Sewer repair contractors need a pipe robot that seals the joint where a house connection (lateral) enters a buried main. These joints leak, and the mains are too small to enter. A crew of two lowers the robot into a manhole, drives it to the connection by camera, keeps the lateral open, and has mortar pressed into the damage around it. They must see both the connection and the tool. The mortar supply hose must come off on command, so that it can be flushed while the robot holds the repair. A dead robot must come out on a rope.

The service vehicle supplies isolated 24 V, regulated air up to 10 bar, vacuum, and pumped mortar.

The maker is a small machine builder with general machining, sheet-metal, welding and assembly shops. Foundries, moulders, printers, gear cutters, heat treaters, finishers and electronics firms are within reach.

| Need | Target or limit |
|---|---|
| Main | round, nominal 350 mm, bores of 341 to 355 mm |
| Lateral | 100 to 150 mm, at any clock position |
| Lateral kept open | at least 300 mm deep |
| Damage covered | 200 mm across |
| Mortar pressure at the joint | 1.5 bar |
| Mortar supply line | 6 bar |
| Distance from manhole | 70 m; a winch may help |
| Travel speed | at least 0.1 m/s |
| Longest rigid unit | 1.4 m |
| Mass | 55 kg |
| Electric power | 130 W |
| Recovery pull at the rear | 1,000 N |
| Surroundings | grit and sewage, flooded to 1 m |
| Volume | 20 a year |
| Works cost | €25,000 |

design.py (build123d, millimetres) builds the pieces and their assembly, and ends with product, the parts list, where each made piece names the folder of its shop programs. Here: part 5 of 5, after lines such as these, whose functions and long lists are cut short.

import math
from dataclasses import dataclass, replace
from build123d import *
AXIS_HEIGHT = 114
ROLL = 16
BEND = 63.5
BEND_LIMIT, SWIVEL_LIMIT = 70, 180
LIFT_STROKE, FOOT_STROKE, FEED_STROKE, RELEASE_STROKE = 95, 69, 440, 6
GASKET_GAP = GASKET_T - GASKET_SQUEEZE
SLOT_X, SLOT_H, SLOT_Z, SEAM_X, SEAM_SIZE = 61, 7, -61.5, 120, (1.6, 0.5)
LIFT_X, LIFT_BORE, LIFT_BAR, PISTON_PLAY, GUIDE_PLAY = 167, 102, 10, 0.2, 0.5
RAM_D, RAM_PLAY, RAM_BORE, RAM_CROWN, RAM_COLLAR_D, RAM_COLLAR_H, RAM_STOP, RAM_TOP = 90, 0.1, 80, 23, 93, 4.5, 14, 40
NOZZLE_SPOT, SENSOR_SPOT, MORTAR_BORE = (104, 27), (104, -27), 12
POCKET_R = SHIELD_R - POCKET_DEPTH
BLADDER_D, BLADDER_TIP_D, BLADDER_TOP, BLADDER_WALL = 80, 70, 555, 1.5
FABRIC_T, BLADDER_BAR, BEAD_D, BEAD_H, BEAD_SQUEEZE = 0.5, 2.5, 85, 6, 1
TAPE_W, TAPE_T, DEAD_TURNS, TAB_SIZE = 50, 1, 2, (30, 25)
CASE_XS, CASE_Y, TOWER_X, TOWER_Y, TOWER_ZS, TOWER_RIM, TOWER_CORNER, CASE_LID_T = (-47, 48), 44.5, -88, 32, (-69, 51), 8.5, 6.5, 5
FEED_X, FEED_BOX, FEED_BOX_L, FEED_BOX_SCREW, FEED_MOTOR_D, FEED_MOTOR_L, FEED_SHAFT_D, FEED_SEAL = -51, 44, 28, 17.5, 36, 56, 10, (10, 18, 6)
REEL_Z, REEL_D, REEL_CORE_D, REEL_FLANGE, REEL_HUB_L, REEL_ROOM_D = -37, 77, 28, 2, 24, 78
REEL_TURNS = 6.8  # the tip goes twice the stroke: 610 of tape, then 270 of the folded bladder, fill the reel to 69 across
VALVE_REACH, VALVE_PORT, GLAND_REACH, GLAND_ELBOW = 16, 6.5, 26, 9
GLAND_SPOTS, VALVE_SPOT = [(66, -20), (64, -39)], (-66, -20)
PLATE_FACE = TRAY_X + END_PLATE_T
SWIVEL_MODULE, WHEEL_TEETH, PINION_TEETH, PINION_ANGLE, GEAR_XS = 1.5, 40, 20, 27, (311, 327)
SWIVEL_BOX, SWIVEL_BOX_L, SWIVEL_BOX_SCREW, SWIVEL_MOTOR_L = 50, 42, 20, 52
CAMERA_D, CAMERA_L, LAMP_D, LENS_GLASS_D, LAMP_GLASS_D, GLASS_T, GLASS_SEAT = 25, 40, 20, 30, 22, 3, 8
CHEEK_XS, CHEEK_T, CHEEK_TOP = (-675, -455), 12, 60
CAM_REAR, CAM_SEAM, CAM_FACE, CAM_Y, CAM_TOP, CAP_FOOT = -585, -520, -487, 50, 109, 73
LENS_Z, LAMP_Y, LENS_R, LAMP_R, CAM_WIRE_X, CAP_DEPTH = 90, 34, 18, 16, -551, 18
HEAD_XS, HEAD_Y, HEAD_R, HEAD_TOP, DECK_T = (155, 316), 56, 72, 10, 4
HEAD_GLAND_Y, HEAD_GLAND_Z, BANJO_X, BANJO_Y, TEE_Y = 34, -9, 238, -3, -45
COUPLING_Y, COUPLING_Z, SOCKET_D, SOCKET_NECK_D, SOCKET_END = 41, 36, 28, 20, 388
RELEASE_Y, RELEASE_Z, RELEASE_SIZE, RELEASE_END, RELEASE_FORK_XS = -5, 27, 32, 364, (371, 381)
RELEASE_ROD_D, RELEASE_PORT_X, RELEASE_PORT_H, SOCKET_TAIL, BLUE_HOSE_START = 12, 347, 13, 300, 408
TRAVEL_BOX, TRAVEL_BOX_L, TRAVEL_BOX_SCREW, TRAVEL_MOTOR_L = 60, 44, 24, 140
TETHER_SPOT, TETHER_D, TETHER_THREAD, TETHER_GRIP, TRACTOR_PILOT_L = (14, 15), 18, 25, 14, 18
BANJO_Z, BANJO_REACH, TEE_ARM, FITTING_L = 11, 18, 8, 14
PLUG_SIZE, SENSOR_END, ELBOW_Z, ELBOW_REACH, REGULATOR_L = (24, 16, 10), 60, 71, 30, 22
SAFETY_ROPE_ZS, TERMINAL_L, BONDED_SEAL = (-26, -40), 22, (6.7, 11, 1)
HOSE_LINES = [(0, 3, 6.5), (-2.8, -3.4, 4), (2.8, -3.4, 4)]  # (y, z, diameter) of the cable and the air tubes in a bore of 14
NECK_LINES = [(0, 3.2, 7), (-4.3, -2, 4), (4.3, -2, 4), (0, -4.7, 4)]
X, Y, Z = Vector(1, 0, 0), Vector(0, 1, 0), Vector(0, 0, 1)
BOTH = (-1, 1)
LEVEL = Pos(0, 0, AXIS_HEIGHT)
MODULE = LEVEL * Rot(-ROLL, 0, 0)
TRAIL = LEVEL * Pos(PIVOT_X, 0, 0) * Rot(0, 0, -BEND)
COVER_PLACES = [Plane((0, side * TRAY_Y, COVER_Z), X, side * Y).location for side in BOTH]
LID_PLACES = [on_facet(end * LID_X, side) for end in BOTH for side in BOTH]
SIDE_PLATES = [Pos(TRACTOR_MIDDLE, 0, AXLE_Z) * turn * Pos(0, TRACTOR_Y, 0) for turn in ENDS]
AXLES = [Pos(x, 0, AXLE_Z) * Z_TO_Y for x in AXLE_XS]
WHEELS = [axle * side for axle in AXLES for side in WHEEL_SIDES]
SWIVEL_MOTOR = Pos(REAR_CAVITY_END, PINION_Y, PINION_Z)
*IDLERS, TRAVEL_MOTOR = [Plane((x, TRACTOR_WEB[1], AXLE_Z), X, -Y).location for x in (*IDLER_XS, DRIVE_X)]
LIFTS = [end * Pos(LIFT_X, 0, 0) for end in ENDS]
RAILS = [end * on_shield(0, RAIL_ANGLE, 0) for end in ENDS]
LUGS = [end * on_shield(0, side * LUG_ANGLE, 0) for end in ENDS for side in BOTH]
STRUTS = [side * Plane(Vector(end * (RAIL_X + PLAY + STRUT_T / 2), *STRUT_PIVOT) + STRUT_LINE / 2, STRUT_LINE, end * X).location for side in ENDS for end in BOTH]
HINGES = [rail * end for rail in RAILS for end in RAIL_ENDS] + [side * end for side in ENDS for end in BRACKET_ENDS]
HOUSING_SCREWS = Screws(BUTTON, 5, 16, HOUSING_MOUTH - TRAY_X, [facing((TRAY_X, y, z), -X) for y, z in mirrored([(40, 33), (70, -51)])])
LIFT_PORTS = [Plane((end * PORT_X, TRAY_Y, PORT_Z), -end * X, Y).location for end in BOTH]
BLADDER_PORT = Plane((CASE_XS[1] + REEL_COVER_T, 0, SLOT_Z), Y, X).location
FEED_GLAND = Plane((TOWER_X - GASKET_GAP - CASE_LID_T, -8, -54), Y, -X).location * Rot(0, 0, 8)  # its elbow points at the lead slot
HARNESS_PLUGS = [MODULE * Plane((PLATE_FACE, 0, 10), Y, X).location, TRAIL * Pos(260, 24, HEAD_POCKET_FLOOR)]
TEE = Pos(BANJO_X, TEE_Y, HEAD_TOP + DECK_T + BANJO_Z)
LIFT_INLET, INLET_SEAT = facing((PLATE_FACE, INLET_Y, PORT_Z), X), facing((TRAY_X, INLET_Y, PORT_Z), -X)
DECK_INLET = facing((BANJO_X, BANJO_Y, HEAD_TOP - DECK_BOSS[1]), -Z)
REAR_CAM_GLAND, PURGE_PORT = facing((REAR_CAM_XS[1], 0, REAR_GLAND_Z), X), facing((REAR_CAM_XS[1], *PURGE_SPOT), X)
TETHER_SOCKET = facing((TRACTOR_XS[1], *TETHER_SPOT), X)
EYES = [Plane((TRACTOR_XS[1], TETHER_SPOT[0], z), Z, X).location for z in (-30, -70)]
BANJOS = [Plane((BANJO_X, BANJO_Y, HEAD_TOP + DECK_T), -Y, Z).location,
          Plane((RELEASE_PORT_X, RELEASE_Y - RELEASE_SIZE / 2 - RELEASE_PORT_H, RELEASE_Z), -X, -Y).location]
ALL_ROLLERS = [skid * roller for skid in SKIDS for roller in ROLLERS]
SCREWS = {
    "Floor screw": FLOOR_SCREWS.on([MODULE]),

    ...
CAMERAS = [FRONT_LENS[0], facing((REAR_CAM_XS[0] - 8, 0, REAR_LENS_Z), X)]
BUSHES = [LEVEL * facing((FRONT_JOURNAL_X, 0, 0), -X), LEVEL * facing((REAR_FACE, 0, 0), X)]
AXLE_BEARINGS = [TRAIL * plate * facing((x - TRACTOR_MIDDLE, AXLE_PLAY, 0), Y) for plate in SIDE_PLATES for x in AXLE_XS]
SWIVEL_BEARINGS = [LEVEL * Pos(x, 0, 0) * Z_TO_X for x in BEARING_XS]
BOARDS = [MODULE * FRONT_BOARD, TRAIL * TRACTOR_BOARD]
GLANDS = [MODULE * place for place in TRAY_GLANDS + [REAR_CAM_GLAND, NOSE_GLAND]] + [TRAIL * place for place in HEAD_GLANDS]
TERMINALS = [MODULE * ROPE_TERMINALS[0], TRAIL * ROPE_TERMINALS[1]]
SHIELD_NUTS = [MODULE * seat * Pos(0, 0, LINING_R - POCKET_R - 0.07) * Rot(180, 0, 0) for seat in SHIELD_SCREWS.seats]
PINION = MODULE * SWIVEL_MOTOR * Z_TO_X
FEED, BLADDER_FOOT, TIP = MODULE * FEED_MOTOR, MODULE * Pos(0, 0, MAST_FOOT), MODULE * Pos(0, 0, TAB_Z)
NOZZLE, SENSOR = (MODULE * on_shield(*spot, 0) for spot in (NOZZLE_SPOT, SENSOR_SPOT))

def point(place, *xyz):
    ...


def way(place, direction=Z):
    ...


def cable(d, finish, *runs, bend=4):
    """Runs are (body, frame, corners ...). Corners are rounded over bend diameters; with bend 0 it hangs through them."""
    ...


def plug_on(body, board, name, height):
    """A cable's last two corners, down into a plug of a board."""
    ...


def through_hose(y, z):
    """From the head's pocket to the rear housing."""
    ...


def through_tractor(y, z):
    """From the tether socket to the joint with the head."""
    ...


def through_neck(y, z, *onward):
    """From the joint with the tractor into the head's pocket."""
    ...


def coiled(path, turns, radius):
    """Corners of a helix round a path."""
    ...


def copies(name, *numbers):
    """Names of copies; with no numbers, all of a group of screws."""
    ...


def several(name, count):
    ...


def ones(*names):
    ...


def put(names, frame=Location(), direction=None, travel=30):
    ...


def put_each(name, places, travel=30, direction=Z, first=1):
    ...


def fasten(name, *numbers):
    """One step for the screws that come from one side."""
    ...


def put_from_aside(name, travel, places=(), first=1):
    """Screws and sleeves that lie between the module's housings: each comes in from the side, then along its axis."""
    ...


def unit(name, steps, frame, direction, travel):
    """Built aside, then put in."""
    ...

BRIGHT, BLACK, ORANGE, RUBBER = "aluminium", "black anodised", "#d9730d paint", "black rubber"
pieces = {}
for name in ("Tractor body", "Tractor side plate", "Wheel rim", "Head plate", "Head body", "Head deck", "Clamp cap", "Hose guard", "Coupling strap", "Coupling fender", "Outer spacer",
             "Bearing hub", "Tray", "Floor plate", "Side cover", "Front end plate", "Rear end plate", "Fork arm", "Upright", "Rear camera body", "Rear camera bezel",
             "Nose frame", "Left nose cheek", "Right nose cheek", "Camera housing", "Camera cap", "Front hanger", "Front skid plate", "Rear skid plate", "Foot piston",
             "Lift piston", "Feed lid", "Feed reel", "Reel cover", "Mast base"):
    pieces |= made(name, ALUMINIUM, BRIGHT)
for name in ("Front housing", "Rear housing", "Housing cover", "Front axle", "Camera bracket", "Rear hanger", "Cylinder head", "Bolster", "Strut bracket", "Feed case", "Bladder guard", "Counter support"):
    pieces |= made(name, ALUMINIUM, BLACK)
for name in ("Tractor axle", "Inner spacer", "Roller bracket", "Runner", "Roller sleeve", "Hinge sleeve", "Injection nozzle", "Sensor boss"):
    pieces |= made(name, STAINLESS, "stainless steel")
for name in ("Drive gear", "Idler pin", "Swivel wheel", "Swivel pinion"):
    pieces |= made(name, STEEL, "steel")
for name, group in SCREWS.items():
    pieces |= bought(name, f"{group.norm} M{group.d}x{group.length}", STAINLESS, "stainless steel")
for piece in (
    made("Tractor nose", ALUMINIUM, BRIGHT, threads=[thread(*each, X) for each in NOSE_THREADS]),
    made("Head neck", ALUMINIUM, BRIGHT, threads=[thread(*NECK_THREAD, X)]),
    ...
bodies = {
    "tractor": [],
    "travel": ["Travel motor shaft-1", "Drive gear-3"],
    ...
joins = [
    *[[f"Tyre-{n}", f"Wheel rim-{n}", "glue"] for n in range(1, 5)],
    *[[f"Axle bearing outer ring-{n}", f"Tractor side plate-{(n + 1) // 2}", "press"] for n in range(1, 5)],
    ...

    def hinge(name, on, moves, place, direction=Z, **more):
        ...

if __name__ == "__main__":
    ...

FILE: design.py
    def slide(name, on, moves, place, stroke, direction=Z):
        return {**hinge(name, on, moves, place, direction), "type": "slide", "range": stroke}

    joints = [
        hinge("travel", "tractor", "travel", TRAIL * TRAVEL_MOTOR),
        hinge("front wheels", "tractor", "front wheels", TRAIL * AXLES[0]),
        hinge("rear wheels", "tractor", "rear wheels", TRAIL * AXLES[1]),
        *[hinge(f"idler {n}", "tractor", f"idler {n}", TRAIL * place) for n, place in enumerate(IDLERS, 1)],
        slide("release", "tractor", "release", TRAIL * Pos(RELEASE_END, RELEASE_Y, RELEASE_Z), [-RELEASE_STROKE, 0], X),
        # The hose bends any way along its length
        hinge("coupling", "tractor", "shaft", TRAIL, range=[-BEND - BEND_LIMIT, BEND_LIMIT - BEND], flexes="Coupling hose-1"),
        hinge("swivel", "shaft", "module", SWIVEL_BEARINGS[0], range=[ROLL - SWIVEL_LIMIT, ROLL + SWIVEL_LIMIT]),
        hinge("pinion", "module", "pinion", PINION),
        # The skids hang like pendulums, and the pipe's invert keeps them level while the module turns.
        hinge("front skid", "module", "front skid", BUSHES[0], -Z),
        hinge("rear skid", "module", "rear skid", BUSHES[1]),
        *[hinge(f"roller {n}", "front skid" if n < 3 else "rear skid", f"roller {n}", place) for n, place in enumerate(ALL_ROLLERS, 1)],
        slide("lift", "module", "shield", MODULE * LIFTS[1], [0, LIFT_STROKE]),
        slide("foot", "module", "foot", MODULE * LIFTS[1], [0, FOOT_STROKE], -Z),
        hinge("reel", "module", "reel", FEED),
        slide("feed", "module", "bladder tip", TIP, [-FEED_STROKE, 0]),
    ]

    # Rails. 24 V, 8 A, isolated, from the vehicle by the tether socket; the vehicle's stop button cuts it and the mortar pump, and the three worm gears hold.
    #   5 V, 0.5 A, from each board's converter: controller, bus transceiver, inclinometer, encoders.
    # The trunk has ten cores to the head: 24 V, RS-485, two video pairs and the pressure sensor's loop. The tractor's board hands all ten on by its supply and onward plugs.
    #   At the head's harness plug, rear camera and pressure sensor take their pairs; six cores go on to the module, and eight between its housings.
    # Tractor board: bridge A, 3.5 A peak, and encoder input A go to the travel motor by its own cable. Its inclinometer stops the swivel when the tractor heels by 5 degrees.
    # Module board: bridge A, 3.5 A peak, goes to the swivel motor by two cores of the trunk and the rear harness plug, where its encoder joins the bus; bridge B, 2.2 A peak, and
    #   encoder input B go to the feed motor; one cable takes the lamp switch, 0.3 A, 24 V and video to the nose camera, which hands the lamps their leads.
    #   Its inclinometer gives the clock angle, whatever the coupling hose winds up.
    # Leads are threaded through seals and glands before their contacts are crimped on. All lines part at the joint between head and tractor.
    # Air, regulated and vented in the vehicle. Lift: 10 bar to brace; vented, the carrier's spring and the robot's weight start rams and foot in, and vacuum takes them home.
    #   Bladder: 0.3 to 0.6 bar rolls it out with 70 to 140 N, as fast as the reel pays out; it doesn't slide on the lateral's wall. Fully out, with the tape slack, 2.5 bar seals.
    #   Its tube in the tether is 8 x 6, so that the 0.14 l/s of full speed cost 0.1 bar in all. Drawn in, it breathes out by its exhaust valve; without power it is vented, and limp.
    #   Third line: 0.3 bar keeps the rear camera dry, and a pulse of 6 bar works the release cylinder; the regulator keeps that from the camera.
    # Mortar: hoses and fittings bear the pump's 6 bar, most of which the 70 m of hose use up. The sensor stops the pump at 1.5 bar in the pocket, under the bladder's 2.5 and the land's 1.7.
    #   The valve in the coupling's socket holds that pressure when the supply hose is dropped to be flushed.
    trunk, lift_air, bladder_air = (line[:2] for line in HOSE_LINES)

    neck_trunk, neck_lift, neck_bladder, neck_release = (line[:2] for line in NECK_LINES)
    trunk_d, neck_d = HOSE_LINES[0][2], NECK_LINES[0][2]
    module_board, tractor_board = BOARDS
    coil = coiled([(205, -27, 70), (239, -35, 58), (298, -55, 47), (345, -58, 32), (413, -58, 3), (478, -58, -21), (509, -60, -31)], 14, 7.5)
    nose_way = [(-286, 0, 0), (-490, 0, 0), (-490, 0, 34), (CAM_WIRE_X, 0, 34), (CAM_WIRE_X, 0, CHEEK_TOP + 12)]
    under_struts = [(end * x, GLAND_SPOTS[0][0], z) for end, order in ((1, 1), (-1, -1)) for x, z in ((170, GLAND_SPOTS[0][1]), (110, -29))[::order]]
    cables = [
        cable(TETHER_D, RUBBER, ("tractor", TRAIL * TETHER_SOCKET, (0, 0, 55), (0, 0, 65)),
              ("tractor", TRAIL, (1345, -10, 0), (1372, -80, -45), (1378, -180, -92), (1372, -270, 9.5 - AXIS_HEIGHT), (1365, -350, 9.5 - AXIS_HEIGHT)), bend=0),
        cable(neck_d, RUBBER, through_tractor(*neck_trunk)[:5], plug_on("tractor", tractor_board, "supply", 32)),
        cable(5.5, RUBBER, ("tractor", TRAIL * TRAVEL_MOTOR, (-TRAVEL_BOX / 2, 35, -30), (-TRAVEL_BOX / 2 - 25, 35, -36)), plug_on("tractor", tractor_board, "motor A", 34)),
        cable(neck_d, RUBBER, ("tractor", TRAIL, *through_tractor(*neck_trunk)[:4:-1]), plug_on("tractor", tractor_board, "onward", 30)),
        cable(neck_d, RUBBER, through_neck(*neck_trunk), ("tractor", HARNESS_PLUGS[1], (8, 0, 46), (8, 0, 10))),
        cable(trunk_d, RUBBER, ("tractor", HARNESS_PLUGS[1], (-8, 0, 10), (-8, 0, 48)), *through_hose(*trunk), ("module", HARNESS_PLUGS[0], (0, 0, 35), (0, 0, 10))),
        cable(5, RUBBER, ("module", MODULE * SWIVEL_MOTOR, (-SWIVEL_BOX_L / 2, 52, 24), (-SWIVEL_BOX_L / 2, 52, 45)), ("module", HARNESS_PLUGS[0], (8, 4, 30), (8, 4, 10))),
        cable(trunk_d, RUBBER, ("module", HARNESS_PLUGS[0], (12, 0, 5), (32, 0, 8)), ("module", MODULE, (262, *GLAND_SPOTS[0]), *under_struts, (-275, *GLAND_SPOTS[0])),
              plug_on("module", module_board, "supply", 38)),
        cable(4, RUBBER, ("module", MODULE, (-PLATE_FACE - 1, *GLAND_SPOTS[0]), (-262, *GLAND_SPOTS[0]), (-275, 40, -40)), plug_on("module", module_board, "motor A", 38)),
        cable(5.5, RUBBER, ("module", MODULE * FEED_GLAND, (0, 0, TOWER_X - GASKET_GAP - CASE_LID_T - FEED_X + FEED_BOX_L), (0, 0, GLAND_ELBOW), (GLAND_REACH + 8, 0, GLAND_ELBOW)),
              ("module", MODULE, (-103, 45, SLOT_Z), (-105, 68, SLOT_Z), (-165, *GLAND_SPOTS[1]), (-290, *GLAND_SPOTS[1])), plug_on("module", module_board, "motor B", 53)),
        cable(5, RUBBER, ("module", MODULE * CAMERAS[0], (0, 0, CAMERA_L), (0, 0, CAMERA_L + 9)), ("module", MODULE, *nose_way[::-1]), plug_on("module", module_board, "camera", 45)),
        *[cable(2, RUBBER, ("module", MODULE, (CAM_SEAM + CAP_DEPTH - CAMERA_L, side * LAMP_Y, LENS_Z), (CAM_WIRE_X, side * LAMP_Y, LENS_Z), (CAM_WIRE_X, side * 4.5, LENS_Z),
                            (CAM_SEAM + CAP_DEPTH - CAMERA_L, side * 4.5, LENS_Z))) for side in BOTH],
        # The coiled lead and the mortar hose hang free from shield to head. Past a quarter turn they lie on the rear skid's plate, and their slack winds round the housing.
        cable(5, RUBBER, ("shield", SENSOR, (9, 0, SENSOR_END + 3), (12, 0, SENSOR_END + 3)), ("shield", MODULE, (135, -33, 66), (160, -33, 66), (188, -33, 66), *coil[:6]),
              ("module", MODULE, *coil[6:36]), ("shaft", MODULE, *coil[36:]),
              ("tractor", TRAIL, (46, -54, -8), (78, -39, -9), (105, -HEAD_GLAND_Y, HEAD_GLAND_Z), (120, -HEAD_GLAND_Y, HEAD_GLAND_Z), (225, -HEAD_GLAND_Y, HEAD_GLAND_Z),
               (235, -HEAD_GLAND_Y, HEAD_GLAND_Z), (258, -18, -25)), ("tractor", HARNESS_PLUGS[1], (0, -20, 5), (0, -8, 5)), bend=0),
        # A bight under the hose lets the rear camera's lead wind half a turn further
        cable(6, RUBBER, ("module", MODULE * REAR_CAM_GLAND, (0, 0, -12), (0, 0, 0), (0, 0, 22), (0, 0, 25)), ("module", MODULE, (545, 3, 40), (555, 10, 12)),
              ("shaft", TRAIL, (-15, 4, -25), (-10, 2, -54), (12, -12, -64), (32, -26, -42), (42, -25, -8), (48, -20, 15), (54, -2, 23), (70, 20, 16)),
              ("tractor", TRAIL, (102, 33, -4), (125, HEAD_GLAND_Y, HEAD_GLAND_Z), (HEAD_XS[0], HEAD_GLAND_Y, HEAD_GLAND_Z), (210, HEAD_GLAND_Y, HEAD_GLAND_Z), (220, HEAD_GLAND_Y, HEAD_GLAND_Z),
               (232, 30, -28)), ("tractor", HARNESS_PLUGS[1], (-20, 0, 6), (-12, 0, 5)), bend=0),
        *[cable(4, finish, through_tractor(*line)) for finish, line in (("blue plastic", neck_lift), ("black plastic", neck_bladder), ("black plastic", neck_release))],
        cable(4, "blue plastic", through_neck(*neck_lift, (243, 7, -14)), *through_hose(*lift_air), ("module", MODULE, (285, *lift_air)), ("module", MODULE * LIFT_INLET, (0, 0, 30), (0, 0, FITTING_L))),
        cable(4, "black plastic", ("module", MODULE * LIFT_PORTS[0], (BANJO_REACH, 0, BANJO_Z), (BANJO_REACH + 16, 0, BANJO_Z)), ("module", MODULE, (-105, 74, -33), (105, 74, -33)),
              ("module", MODULE * LIFT_PORTS[1], (BANJO_REACH + 16, 0, BANJO_Z), (BANJO_REACH, 0, BANJO_Z))),
        cable(4, "black plastic", through_neck(*neck_bladder, (243, 13, -12)), *through_hose(*bladder_air),
              ("module", MODULE, (262, *bladder_air), (248, 40, -16), (254, *GLAND_SPOTS[1]), (130, *GLAND_SPOTS[1]), (SLOT_X - 7, 82, SLOT_Z), (SLOT_X - 3, 42, SLOT_Z)),
              ("module", MODULE * BLADDER_PORT, (VALVE_REACH + 8, 0, VALVE_PORT), (VALVE_REACH, 0, VALVE_PORT))),
        cable(4, "black plastic", through_neck(*neck_release, (268, BANJO_Y, -38)), ("tractor", TRAIL * DECK_INLET, (0, 0, 42), (0, 0, FITTING_L))),
        cable(4, "black plastic", ("tractor", TRAIL * BANJOS[0], (BANJO_REACH, 0, BANJO_Z)), ("tractor", TRAIL * TEE, (0, TEE_ARM, 0))),
        cable(4, "black plastic", ("tractor", TRAIL * BANJOS[1], (BANJO_REACH, 0, BANJO_Z)), ("tractor", TRAIL * TEE, (TEE_ARM, 0, 0))),
        cable(4, "black plastic", ("tractor", TRAIL * TEE, (-TEE_ARM, 0, 0), (-20, 0, 0)), ("tractor", TRAIL, (178, -48, 21), (114, -43, 10)),
              ("shaft", TRAIL, (62, -28, -14), (54, 4, -25), (46, 34, 4), (18, 32, 32)), ("module", MODULE, (553, 10, 52)), ("module", MODULE * PURGE_PORT, (0, 0, 28), (0, 0, REGULATOR_L)), bend=0),
        cable(16, "clear", ("shield", NOZZLE, (ELBOW_REACH, 0, ELBOW_Z), (ELBOW_REACH + 15, 0, ELBOW_Z)), ("shield", MODULE, (190, 38, 70), (228, 60, 50)),
              ("module", MODULE, (272, 78, 60)), ("shaft", MODULE, (372, 84, 71), (498, 80, 58)), ("shaft", TRAIL, (38, 19, 60)),
              ("tractor", TRAIL, (120, COUPLING_Y, 66), (200, COUPLING_Y - 3, 58), (250, COUPLING_Y - 3, 47),
               (SOCKET_TAIL - 12, COUPLING_Y, COUPLING_Z), (SOCKET_TAIL, COUPLING_Y, COUPLING_Z)), bend=0),
        cable(28, "#1f9df2 plastic", ("tractor", TRAIL, (BLUE_HOSE_START, COUPLING_Y, COUPLING_Z), (BLUE_HOSE_START + 20, COUPLING_Y, COUPLING_Z), (485, 43, 40), (560, 44, 46), (635, 47, 51),
                                      (780, 49, 56), (1020, 50, 54), (1170, 56, 52), (1255, 72, 15), (1315, 50, -55), (1340, -30, -92),
                                      (1338, -140, 14.5 - AXIS_HEIGHT), (1325, -340, 14.5 - AXIS_HEIGHT)), bend=0),
        # The safety rope's bight lets it wind half a turn round the hose
        cable(3, "stainless steel", ("module", TERMINALS[0], (0, 0, TERMINAL_L), (0, 0, 38)), ("shaft", LEVEL, (490, 28, -42), (540, 42, -64)), ("tractor", TRAIL, (30, 10, -80), (85, 4, -60)),
              ("tractor", TERMINALS[1], (0, 0, 36), (0, 0, TERMINAL_L)), bend=0),
        # The pull tape, wholly inside the bladder's air.
        cable(TAPE_T, "white plastic", ("reel", MODULE, (0, REEL_CORE_D / 2 + DEAD_TURNS * TAPE_T, REEL_Z)), ("bladder tip", TIP, (0, 0, -TAB_SIZE[1])), bend=0),
    ]

    def skid_steps(n, end):
        steps = [put(f"{end} hanger"), put(f"Skid bush-{n}", BUSHES[n - 1], Z, 40), put(f"{end} skid plate", LEVEL, X), *fasten(f"{end} skid screw")]
        for k in (2 * n - 1, 2 * n):
            place = ALL_ROLLERS[k - 1]
            steps += unit(f"bracket {k}", [put(f"Roller bracket-{k}"), put(f"Runner-{k}", place, Y)], place, Z, 60) + fasten("Bracket screw", k)
            steps += [{"group": f"roller {k}", "steps": [put(f"Roller sleeve-{k}"), put(f"Roller-{k}", place, -Z, 40)]},
                      {"put": [f"@roller {k}"], "path": [way(place, move) for move in (42 * X, -10 * Z, 60 * X)]}, *fasten("Roller screw", k)]
        return steps

    def cylinder_steps(n):
        piston = [put(f"Foot piston-{n}"), put(f"Foot ring-{n}", MODULE, Z, 15)]
        head = [put(f"Cylinder head-{n}"), put(f"Ram ring-{n}", MODULE, -Z, 20), put(f"Ram strip-{n}", MODULE, Z, 20), put(f"Ram wiper-{n}", MODULE, Z, 10), put(f"Cylinder ring-{n}", MODULE, -Z, 10),
                *fasten("Grease plug", n), put(f"Lift piston-{n}", MODULE, -Z, 40)]
        return unit(f"foot {n}", piston, MODULE, Z, 110) + unit(f"ram {n}", head, MODULE, Z, 110)

    def side_plate_steps(n):
        steps = [put(f"Tractor side plate-{n}"), put(f"Side plate ring-{n}", TRAIL * SIDE_PLATES[n - 1], -Y, 10)]
        for k in (2 * n - 1, 2 * n):
            steps += [put([f"Axle bearing inner ring-{k}", f"Axle bearing outer ring-{k}"], AXLE_BEARINGS[k - 1], -Z, 12), put(f"Axle seal-{k}", AXLE_BEARINGS[k - 1], Z, 10)]
        return steps

    def board_steps(n):
        four = range(4 * n - 3, 4 * n + 1)
        return [put(copies("Board spacer", *four), BOARDS[n - 1], Z, 50), put(f"Control board-{n}", BOARDS[n - 1], Z, 50), *fasten("Board screw", *four)]

    def swivel_bearing(n):
        return put([f"Swivel bearing inner ring-{n}", f"Swivel bearing outer ring-{n}"], LEVEL, -X, 95)

    bladder = [put("Bladder fabric"), put("Bladder tab", MODULE, -Z, BLADDER_TOP), put("Bladder", MODULE, Z, BLADDER_TOP)]
    reel = [put("Feed reel"), put("Reel bush", MODULE, X), {"put": ["Pull tape-1"], "in_place": "wound"}, *fasten("Tape screw")]
    feed = [put("Feed case"), put("Mast base", MODULE, Z), put("Feed seal", MODULE, -X, 50), put(["Feed motor", "Feed motor shaft"], MODULE, -X, 80), *fasten("Feed motor screw"),
            put("Feed gasket", MODULE, -X), put("Feed lid", MODULE, -X), *fasten("Feed lid screw"), put("Elbow gland", MODULE, -X), *unit("reel", reel, MODULE, X, 100),
            *unit("reel cover", [put("Reel cover"), put("Reel ring", MODULE, -X), put("Exhaust valve", MODULE, X)], MODULE, X, 30), *fasten("Reel cover screw")]
    nose_camera = [put("Camera housing"), put(["Camera-1", *several("Lamp", 2)], MODULE, X, 60),
                   *unit("camera cap", [put("Camera cap"), put(["Camera window-1", *several("Lamp window", 2)], MODULE, X)], MODULE, X, 40), *fasten("Camera cap screw"),
                   put("Camera bracket", MODULE, -Z), *fasten("Camera screw")]
    front = [put("Front housing"), put("Front axle", MODULE, -X), *unit("front skid", skid_steps(1, "Front"), MODULE, -X, 70), put("Nose frame", MODULE, -X),
             put(several("Bonded seal", 4), MODULE, X, 100), *fasten("Nose screw"),
             *unit("nose camera", nose_camera, MODULE, Z, 50), put("Cable gland-6", MODULE, X, 110), put("Recovery eye-3", MODULE, -X),
             put("Left nose cheek", MODULE, -Y), put("Right nose cheek", MODULE, Y), *fasten("Cheek screw"), *fasten("Camera bracket screw"),
             put("Left nose skirt", MODULE, -Y), put("Right nose skirt", MODULE, Y), *fasten("Skirt screw"), *fasten("Upper skirt screw")]
    rear = [put("Bearing hub"), put("Hub seal", LEVEL, -X, 60), put("Swivel shaft", LEVEL, X, 125), put("Shaft line seal", LEVEL, X, 35), put("Rope terminal-1", LEVEL, X),
            swivel_bearing(2), put(["Inner spacer", "Outer spacer"], LEVEL, -X, 80), swivel_bearing(1),
            put("Swivel key", LEVEL, -Z), *unit("rear skid", skid_steps(2, "Rear"), LEVEL, -X, 130), put("Rear housing", LEVEL, -X, 60), *fasten("Hub screw"),
            put("Swivel wheel", LEVEL, -X, 120), put("Lock nut", LEVEL, -X, 90),
            *unit("swivel drive", [put(["Swivel motor", "Swivel motor shaft"]), put("Swivel pinion", LEVEL, X)], LEVEL, -X, 110), *fasten("Swivel motor screw")]
    shield = [put("Shield carrier"), *put_each("Shield rail", [MODULE * place for place in RAILS], 20, -Z), *fasten("Rail screw"),
              *[step for name, places in (("Strut", STRUTS), ("Hinge sleeve", HINGES[:4]), ("Hinge screw", HINGES[:4])) for step in put_each(name, [MODULE * place for place in places], 190)],
              *put_each("Stop lug", [MODULE * place for place in LUGS], 20, -Z), *fasten("Lug screw"), *put_each("Buffer", SCREWS["Buffer screw"].seats, 60), *fasten("Buffer screw"),
              put("Sensor boss", SENSOR, Z), put("Boss washer-2", SENSOR, -Z), put("Pressure sensor", SENSOR, -Z), put("Shield", MODULE, Z, 150),
              put("Injection nozzle", NOZZLE, Z), put("Boss washer-1", NOZZLE, -Z), put("Mortar elbow", NOZZLE, -Z), *fasten("Shield screw"), *put_each("Shield nut", SHIELD_NUTS, 10),
              put("Opening rim", MODULE, Z, 50)]
    bolster = [put("Bolster"), put(["Front pad", "Rear pad"], MODULE, Z), put("Strut bracket-1", MODULE, -Y), put("Strut bracket-2", MODULE, Y), *fasten("Strut bracket screw")]
    rear_camera = [put("Rear camera body"), put("Camera-2", MODULE, -X, 45), put("Rear camera bezel", MODULE, -X), *fasten("Bezel screw"), put("Camera window-2", MODULE, -X),
                   put(["Cable gland-5", "Purge regulator"], MODULE, X), put("Upright-1", MODULE, Y), put("Upright-2", MODULE, -Y), *fasten("Rear camera screw")]
    tractor = [put("Tractor body"), put(["Travel motor", "Travel motor shaft"], TRAIL, Y, 70), *fasten("Travel motor screw"), *board_steps(2),
               put(several("Tractor axle", 2), TRAIL, Y, 120), put(several("Gear key", 2), TRAIL, X, 10), put("Drive gear-3", TRAIL, -Y, 30), *put_each("Drive gear", [TRAIL] * 2, 60, -Y),
               put(several("Idler pin", 4), TRAIL, -Y),
               *[step for n in range(1, 5) for step in unit(f"idler {n}", [put(f"Drive gear-{3 + n}"), put(f"Idler bush-{n}", TRAIL, -Y)], TRAIL, -Y, 30)],
               put("Tractor line seal", TRAIL, -X, 40),
               *unit("left side", side_plate_steps(1), TRAIL, -Y, 50), *unit("right side", side_plate_steps(2), TRAIL, Y, 50), *fasten("Side plate screw"), put(several("Rim key", 4), TRAIL, X, 10),
               *[step for n, place in enumerate(WHEELS, 1) for step in unit(f"wheel {n}", [put(f"Wheel rim-{n}"), put(f"Tyre-{n}", TRAIL * place, Z)], TRAIL * place, Z, 30)],
               *put_each("Wheel washer", [TRAIL * place for place in WHEELS]), *fasten("Wheel screw"), put(["Tether socket", *several("Recovery eye", 2)], TRAIL, X),
               put("Tractor nose", TRAIL, -X), *fasten("Pilot screw"), *fasten("Test plug"), put(["Joint socket", *several("Joint pin", 2)], TRAIL, -X, 40),
               put("Lock ring", TRAIL, -X, 70), put("Coupling sleeve", TRAIL, -X, 70), put("Coupling collar", TRAIL, -X, 70)]
    head_body = [put("Head body"), put("Shaft line seal-2", TRAIL, X, 20), put("Tractor line seal-2", TRAIL, X, 20), put("Harness plug-2", TRAIL, Z, 70),
                 put([*copies("Cable gland", 7, 8), "Rope terminal-2"], TRAIL, -X), put("Cable boot", TRAIL, -X), *fasten("Potting plug"), put("Deck gasket", TRAIL, Z),
                 *unit("deck", [put("Head deck"), put("Air fitting-2", TRAIL, -Z)], TRAIL, Z, 30), *fasten("Deck screw"), put("Hose guard", TRAIL, Z), *fasten("Guard screw")]
    mortar_coupling = [put(["Mortar socket", "Mortar valve", "Mortar latch"]), put("Release fork", TRAIL, X), *fasten("Latch screw"), put("Mortar plug", TRAIL, X, 40),
                       put("Small hose clamp", TRAIL, -X), put("Large hose clamp", TRAIL, X)]
    head = [put("Head plate"), put("Coupling fender", TRAIL, X), *fasten("Fender screw"), put(["Release cylinder", "Release rod"], TRAIL, X), *fasten("Cylinder screw"),
            *unit("mortar coupling", mortar_coupling, TRAIL, Z, 60), *fasten("Fork screw"), put("Coupling strap", TRAIL, Z, 50), *fasten("Strap screw"),
            put("Head neck", TRAIL, X, 90), *fasten("Neck screw"), put("Joint plug", TRAIL, X, 40),
            *unit("head body", head_body, TRAIL, -X, 30), *fasten("Head plate screw"), put("Banjo-3", TRAIL, Z), put("Banjo-4", TRAIL, -Y), put("Air tee", TRAIL, Z),
            put("Left head cheek", TRAIL, -Y), put("Right head cheek", TRAIL, Y), *fasten("Head cheek screw")]
    order = [
        put("Floor plate"), put(several("Floor pin", 2), MODULE, Z), put(several("Foot strip", 2), MODULE, Z), put(several("Foot wiper", 2), MODULE, -Z), *unit("feed", feed, MODULE, Z, 30), *fasten("Case screw"),
        put("Tray", MODULE, Z, 140), *fasten("Floor screw"), *unit("bladder", bladder, MODULE, Z, 50), put("Bladder guard", MODULE, Z, BLADDER_TOP), *fasten("Mast screw"),
        *cylinder_steps(1), *cylinder_steps(2), *fasten("Cylinder head screw"), put("Counter support", MODULE, -Z), *fasten("Support screw"),
        *put_each("Side cover", [MODULE * place for place in COVER_PLACES]), *fasten("Side cover screw"),
        put("Front end plate", MODULE, -X), *unit("rear end plate", [put("Rear end plate"), put("Inlet ring", MODULE, -X), put("Air fitting-1", MODULE, X)], MODULE, X, 30), *fasten("End plate screw"),
        *put_each("Cable gland", GLANDS[:4]), put("Fill valve", MODULE, -X), *board_steps(1), put("Harness plug-1", MODULE, X),
        put("Housing gasket-1", MODULE, -X), put("Housing gasket-2", MODULE, X), *unit("front end", front, MODULE, -X, 60), *unit("rear end", rear, MODULE, X, 60),
        *put_from_aside("Housing screw", HOUSING_SCREWS.length + 0.4),
        *put_each("Cover ring", [MODULE * place for place in LID_PLACES]), *put_each("Housing cover", [MODULE * place for place in LID_PLACES]), *fasten("Housing cover screw"),
        *fasten("Drain plug"), *fasten("Vent plug"), *fasten("Earth screw"), put(several("Banjo", 2), MODULE, Y), *unit("bolster", bolster, MODULE, Z, BLADDER_TOP + 40), *fasten("Bolster screw"),
        *unit("shield", shield, MODULE, Z, BLADDER_TOP + 40), *put_from_aside("Hinge sleeve", 95, [MODULE * place for place in HINGES[4:]], 5), *put_from_aside("Hinge screw", 110, SCREWS["Hinge screw"].seats[4:], 5),
        put(["Hose nut", "Front ferrule", "Coupling hose", "Rear ferrule"], LEVEL, X), *unit("rear camera", rear_camera, MODULE, Z, 50),
        put("Fork arm-1", MODULE, Y), put("Fork arm-2", MODULE, -Y), *fasten("Arm screw"), *fasten("Upright screw"),
        *unit("trailing unit", [*unit("tractor", tractor, TRAIL, None, 0), *unit("head", head, TRAIL, -X, 45)], TRAIL, X, 70),
        *unit("clamp cap", [put("Clamp cap"), put("Ferrule pin", TRAIL, -Z)], TRAIL, Z, 30), *fasten("Clamp screw"),
    ]

    def swivel_to(angle):
        return {"swivel": angle, "front skid": -angle, "rear skid": -angle}

    def thrust(d):
        """Newtons of both cylinders."""
        return round(2 * math.pi / 4 * d**2 * LIFT_BAR / 10, -2)

    product = {
        "name": "Sewer lateral-connection injection robot",
        "yearly": 20,
        "pieces": pieces,
        "bodies": bodies,
        "joins": joins,
        "joints": joints,
        "stops": [
            {"joint": "lift", "at": 0, "between": ["Bolster-1", "Cylinder head-2"]},
            {"joint": "lift", "at": LIFT_STROKE, "between": ["Lift piston-2", "Cylinder head-2"]},
            {"joint": "foot", "at": 0, "between": ["Counter support-1", "Floor plate-1"]},
            {"joint": "foot", "at": FOOT_STROKE, "between": ["Foot piston-2", "Floor plate-1"]},
        ],
        "couples": [
            {"follows": "idler 4", "drive": "travel", "ratio": -1, "between": ["Drive gear-7", "Drive gear-3"]},
            *[{"follows": f"idler {n}", "drive": f"idler {n + 1}", "ratio": -1, "between": copies("Drive gear", 3 + n, 4 + n)} for n in (3, 2, 1)],
            {"follows": "front wheels", "drive": "idler 1", "ratio": 1, "between": ["Drive gear-1", "Drive gear-4"]},
            {"follows": "rear wheels", "drive": "travel", "ratio": 1, "between": ["Drive gear-2", "Drive gear-3"]},
            {"follows": "pinion", "drive": "swivel", "ratio": WHEEL_TEETH / PINION_TEETH, "between": ["Swivel pinion-1", "Swivel wheel-1"]},
            {"follows": "reel", "drive": "feed", "ratio": 360 * REEL_TURNS / FEED_STROKE, "cable": True},
        ],
        # Travel, swivel and feed have no brake of their own: their worms lock themselves
        "drives": [
            {"joint": "travel", "by": ones("Travel motor", "Travel motor shaft"), "rated": 14, "peak": 19, "speed": 150, "brake": True},
            {"joint": "swivel", "by": ones("Swivel motor", "Swivel motor shaft"), "rated": 28, "peak": 40, "speed": 18, "brake": True},
            {"joint": "lift", "by": ["Cylinder head-2", "Lift piston-2"], "rated": thrust(RAM_D), "peak": thrust(RAM_D), "speed": 10},
            {"joint": "foot", "by": ["Tray-1", "Foot piston-2"], "rated": thrust(LIFT_BORE), "peak": thrust(LIFT_BORE), "speed": 10},
            {"joint": "feed", "by": ones("Feed motor", "Feed motor shaft"), "rated": 380, "peak": 465, "speed": 30, "brake": True},
            {"joint": "release", "by": ones("Release cylinder", "Release rod"), "rated": 100, "peak": 100, "speed": 50},
        ],
        "tools": [{"on": "Bladder tab-1", "at": point(TIP, 0, 0, 0), "payload_kg": 0}],
        # The gritted tyres pull about 160 N, some 45 m of lines in a wet pipe. For longer runs a winch tows the train by the eye in its nose; another draws it back by the tractor's.
        "rolls": {"along": way(TRAIL, -X), "wheels": [["front wheels", "Tyre-1"], ["front wheels", "Tyre-2"], ["rear wheels", "Tyre-3"], ["rear wheels", "Tyre-4"]], "driven_by": "rear wheels"},
        "slings": [[name, "module", "bladder tip"] for name in ones("Bladder", "Bladder fabric")],  # a thin sleeve that rolls into itself, and swells in the lateral
        "cables": cables,
        "order": order,
        "show": [
            {"move": {"feed": -FEED_STROKE, **swivel_to(ROLL)}, "seconds": 1.5},
            {"move": {"travel": -270}, "light": True, "seconds": 1.5},
            {"move": swivel_to(ROLL - 70), "seconds": 1},
            {"move": {"feed": 0}, "seconds": 1.5},
            {"move": {"foot": FOOT_STROKE, "lift": LIFT_STROKE}, "seconds": 1},
        ],
        "spec": {"grams": 55000, "volts": 24, "watts": 130, "use": "outdoor, wet",
                 "loads": [{"on": "Recovery eye-1", "newtons": 1000, "way": way(TRAIL, X), "at": point(TRAIL * EYES[0], 0, 0, 32)},
                           {"in": "Lift piston-2", "bar": LIFT_BAR}, {"in": "Foot piston-2", "bar": LIFT_BAR},
                           {"in": "Bladder fabric-1", "bar": BLADDER_BAR}, {"in": "Feed case-1", "bar": BLADDER_BAR}],
                 "flows": [{"of": "mortar", "bar": 6, "bore": MORTAR_BORE, "in": point(NOZZLE, ELBOW_REACH - 2, 0, ELBOW_Z), "out": point(NOZZLE, 0, 0, POCKET_R - 1)}]},
    }
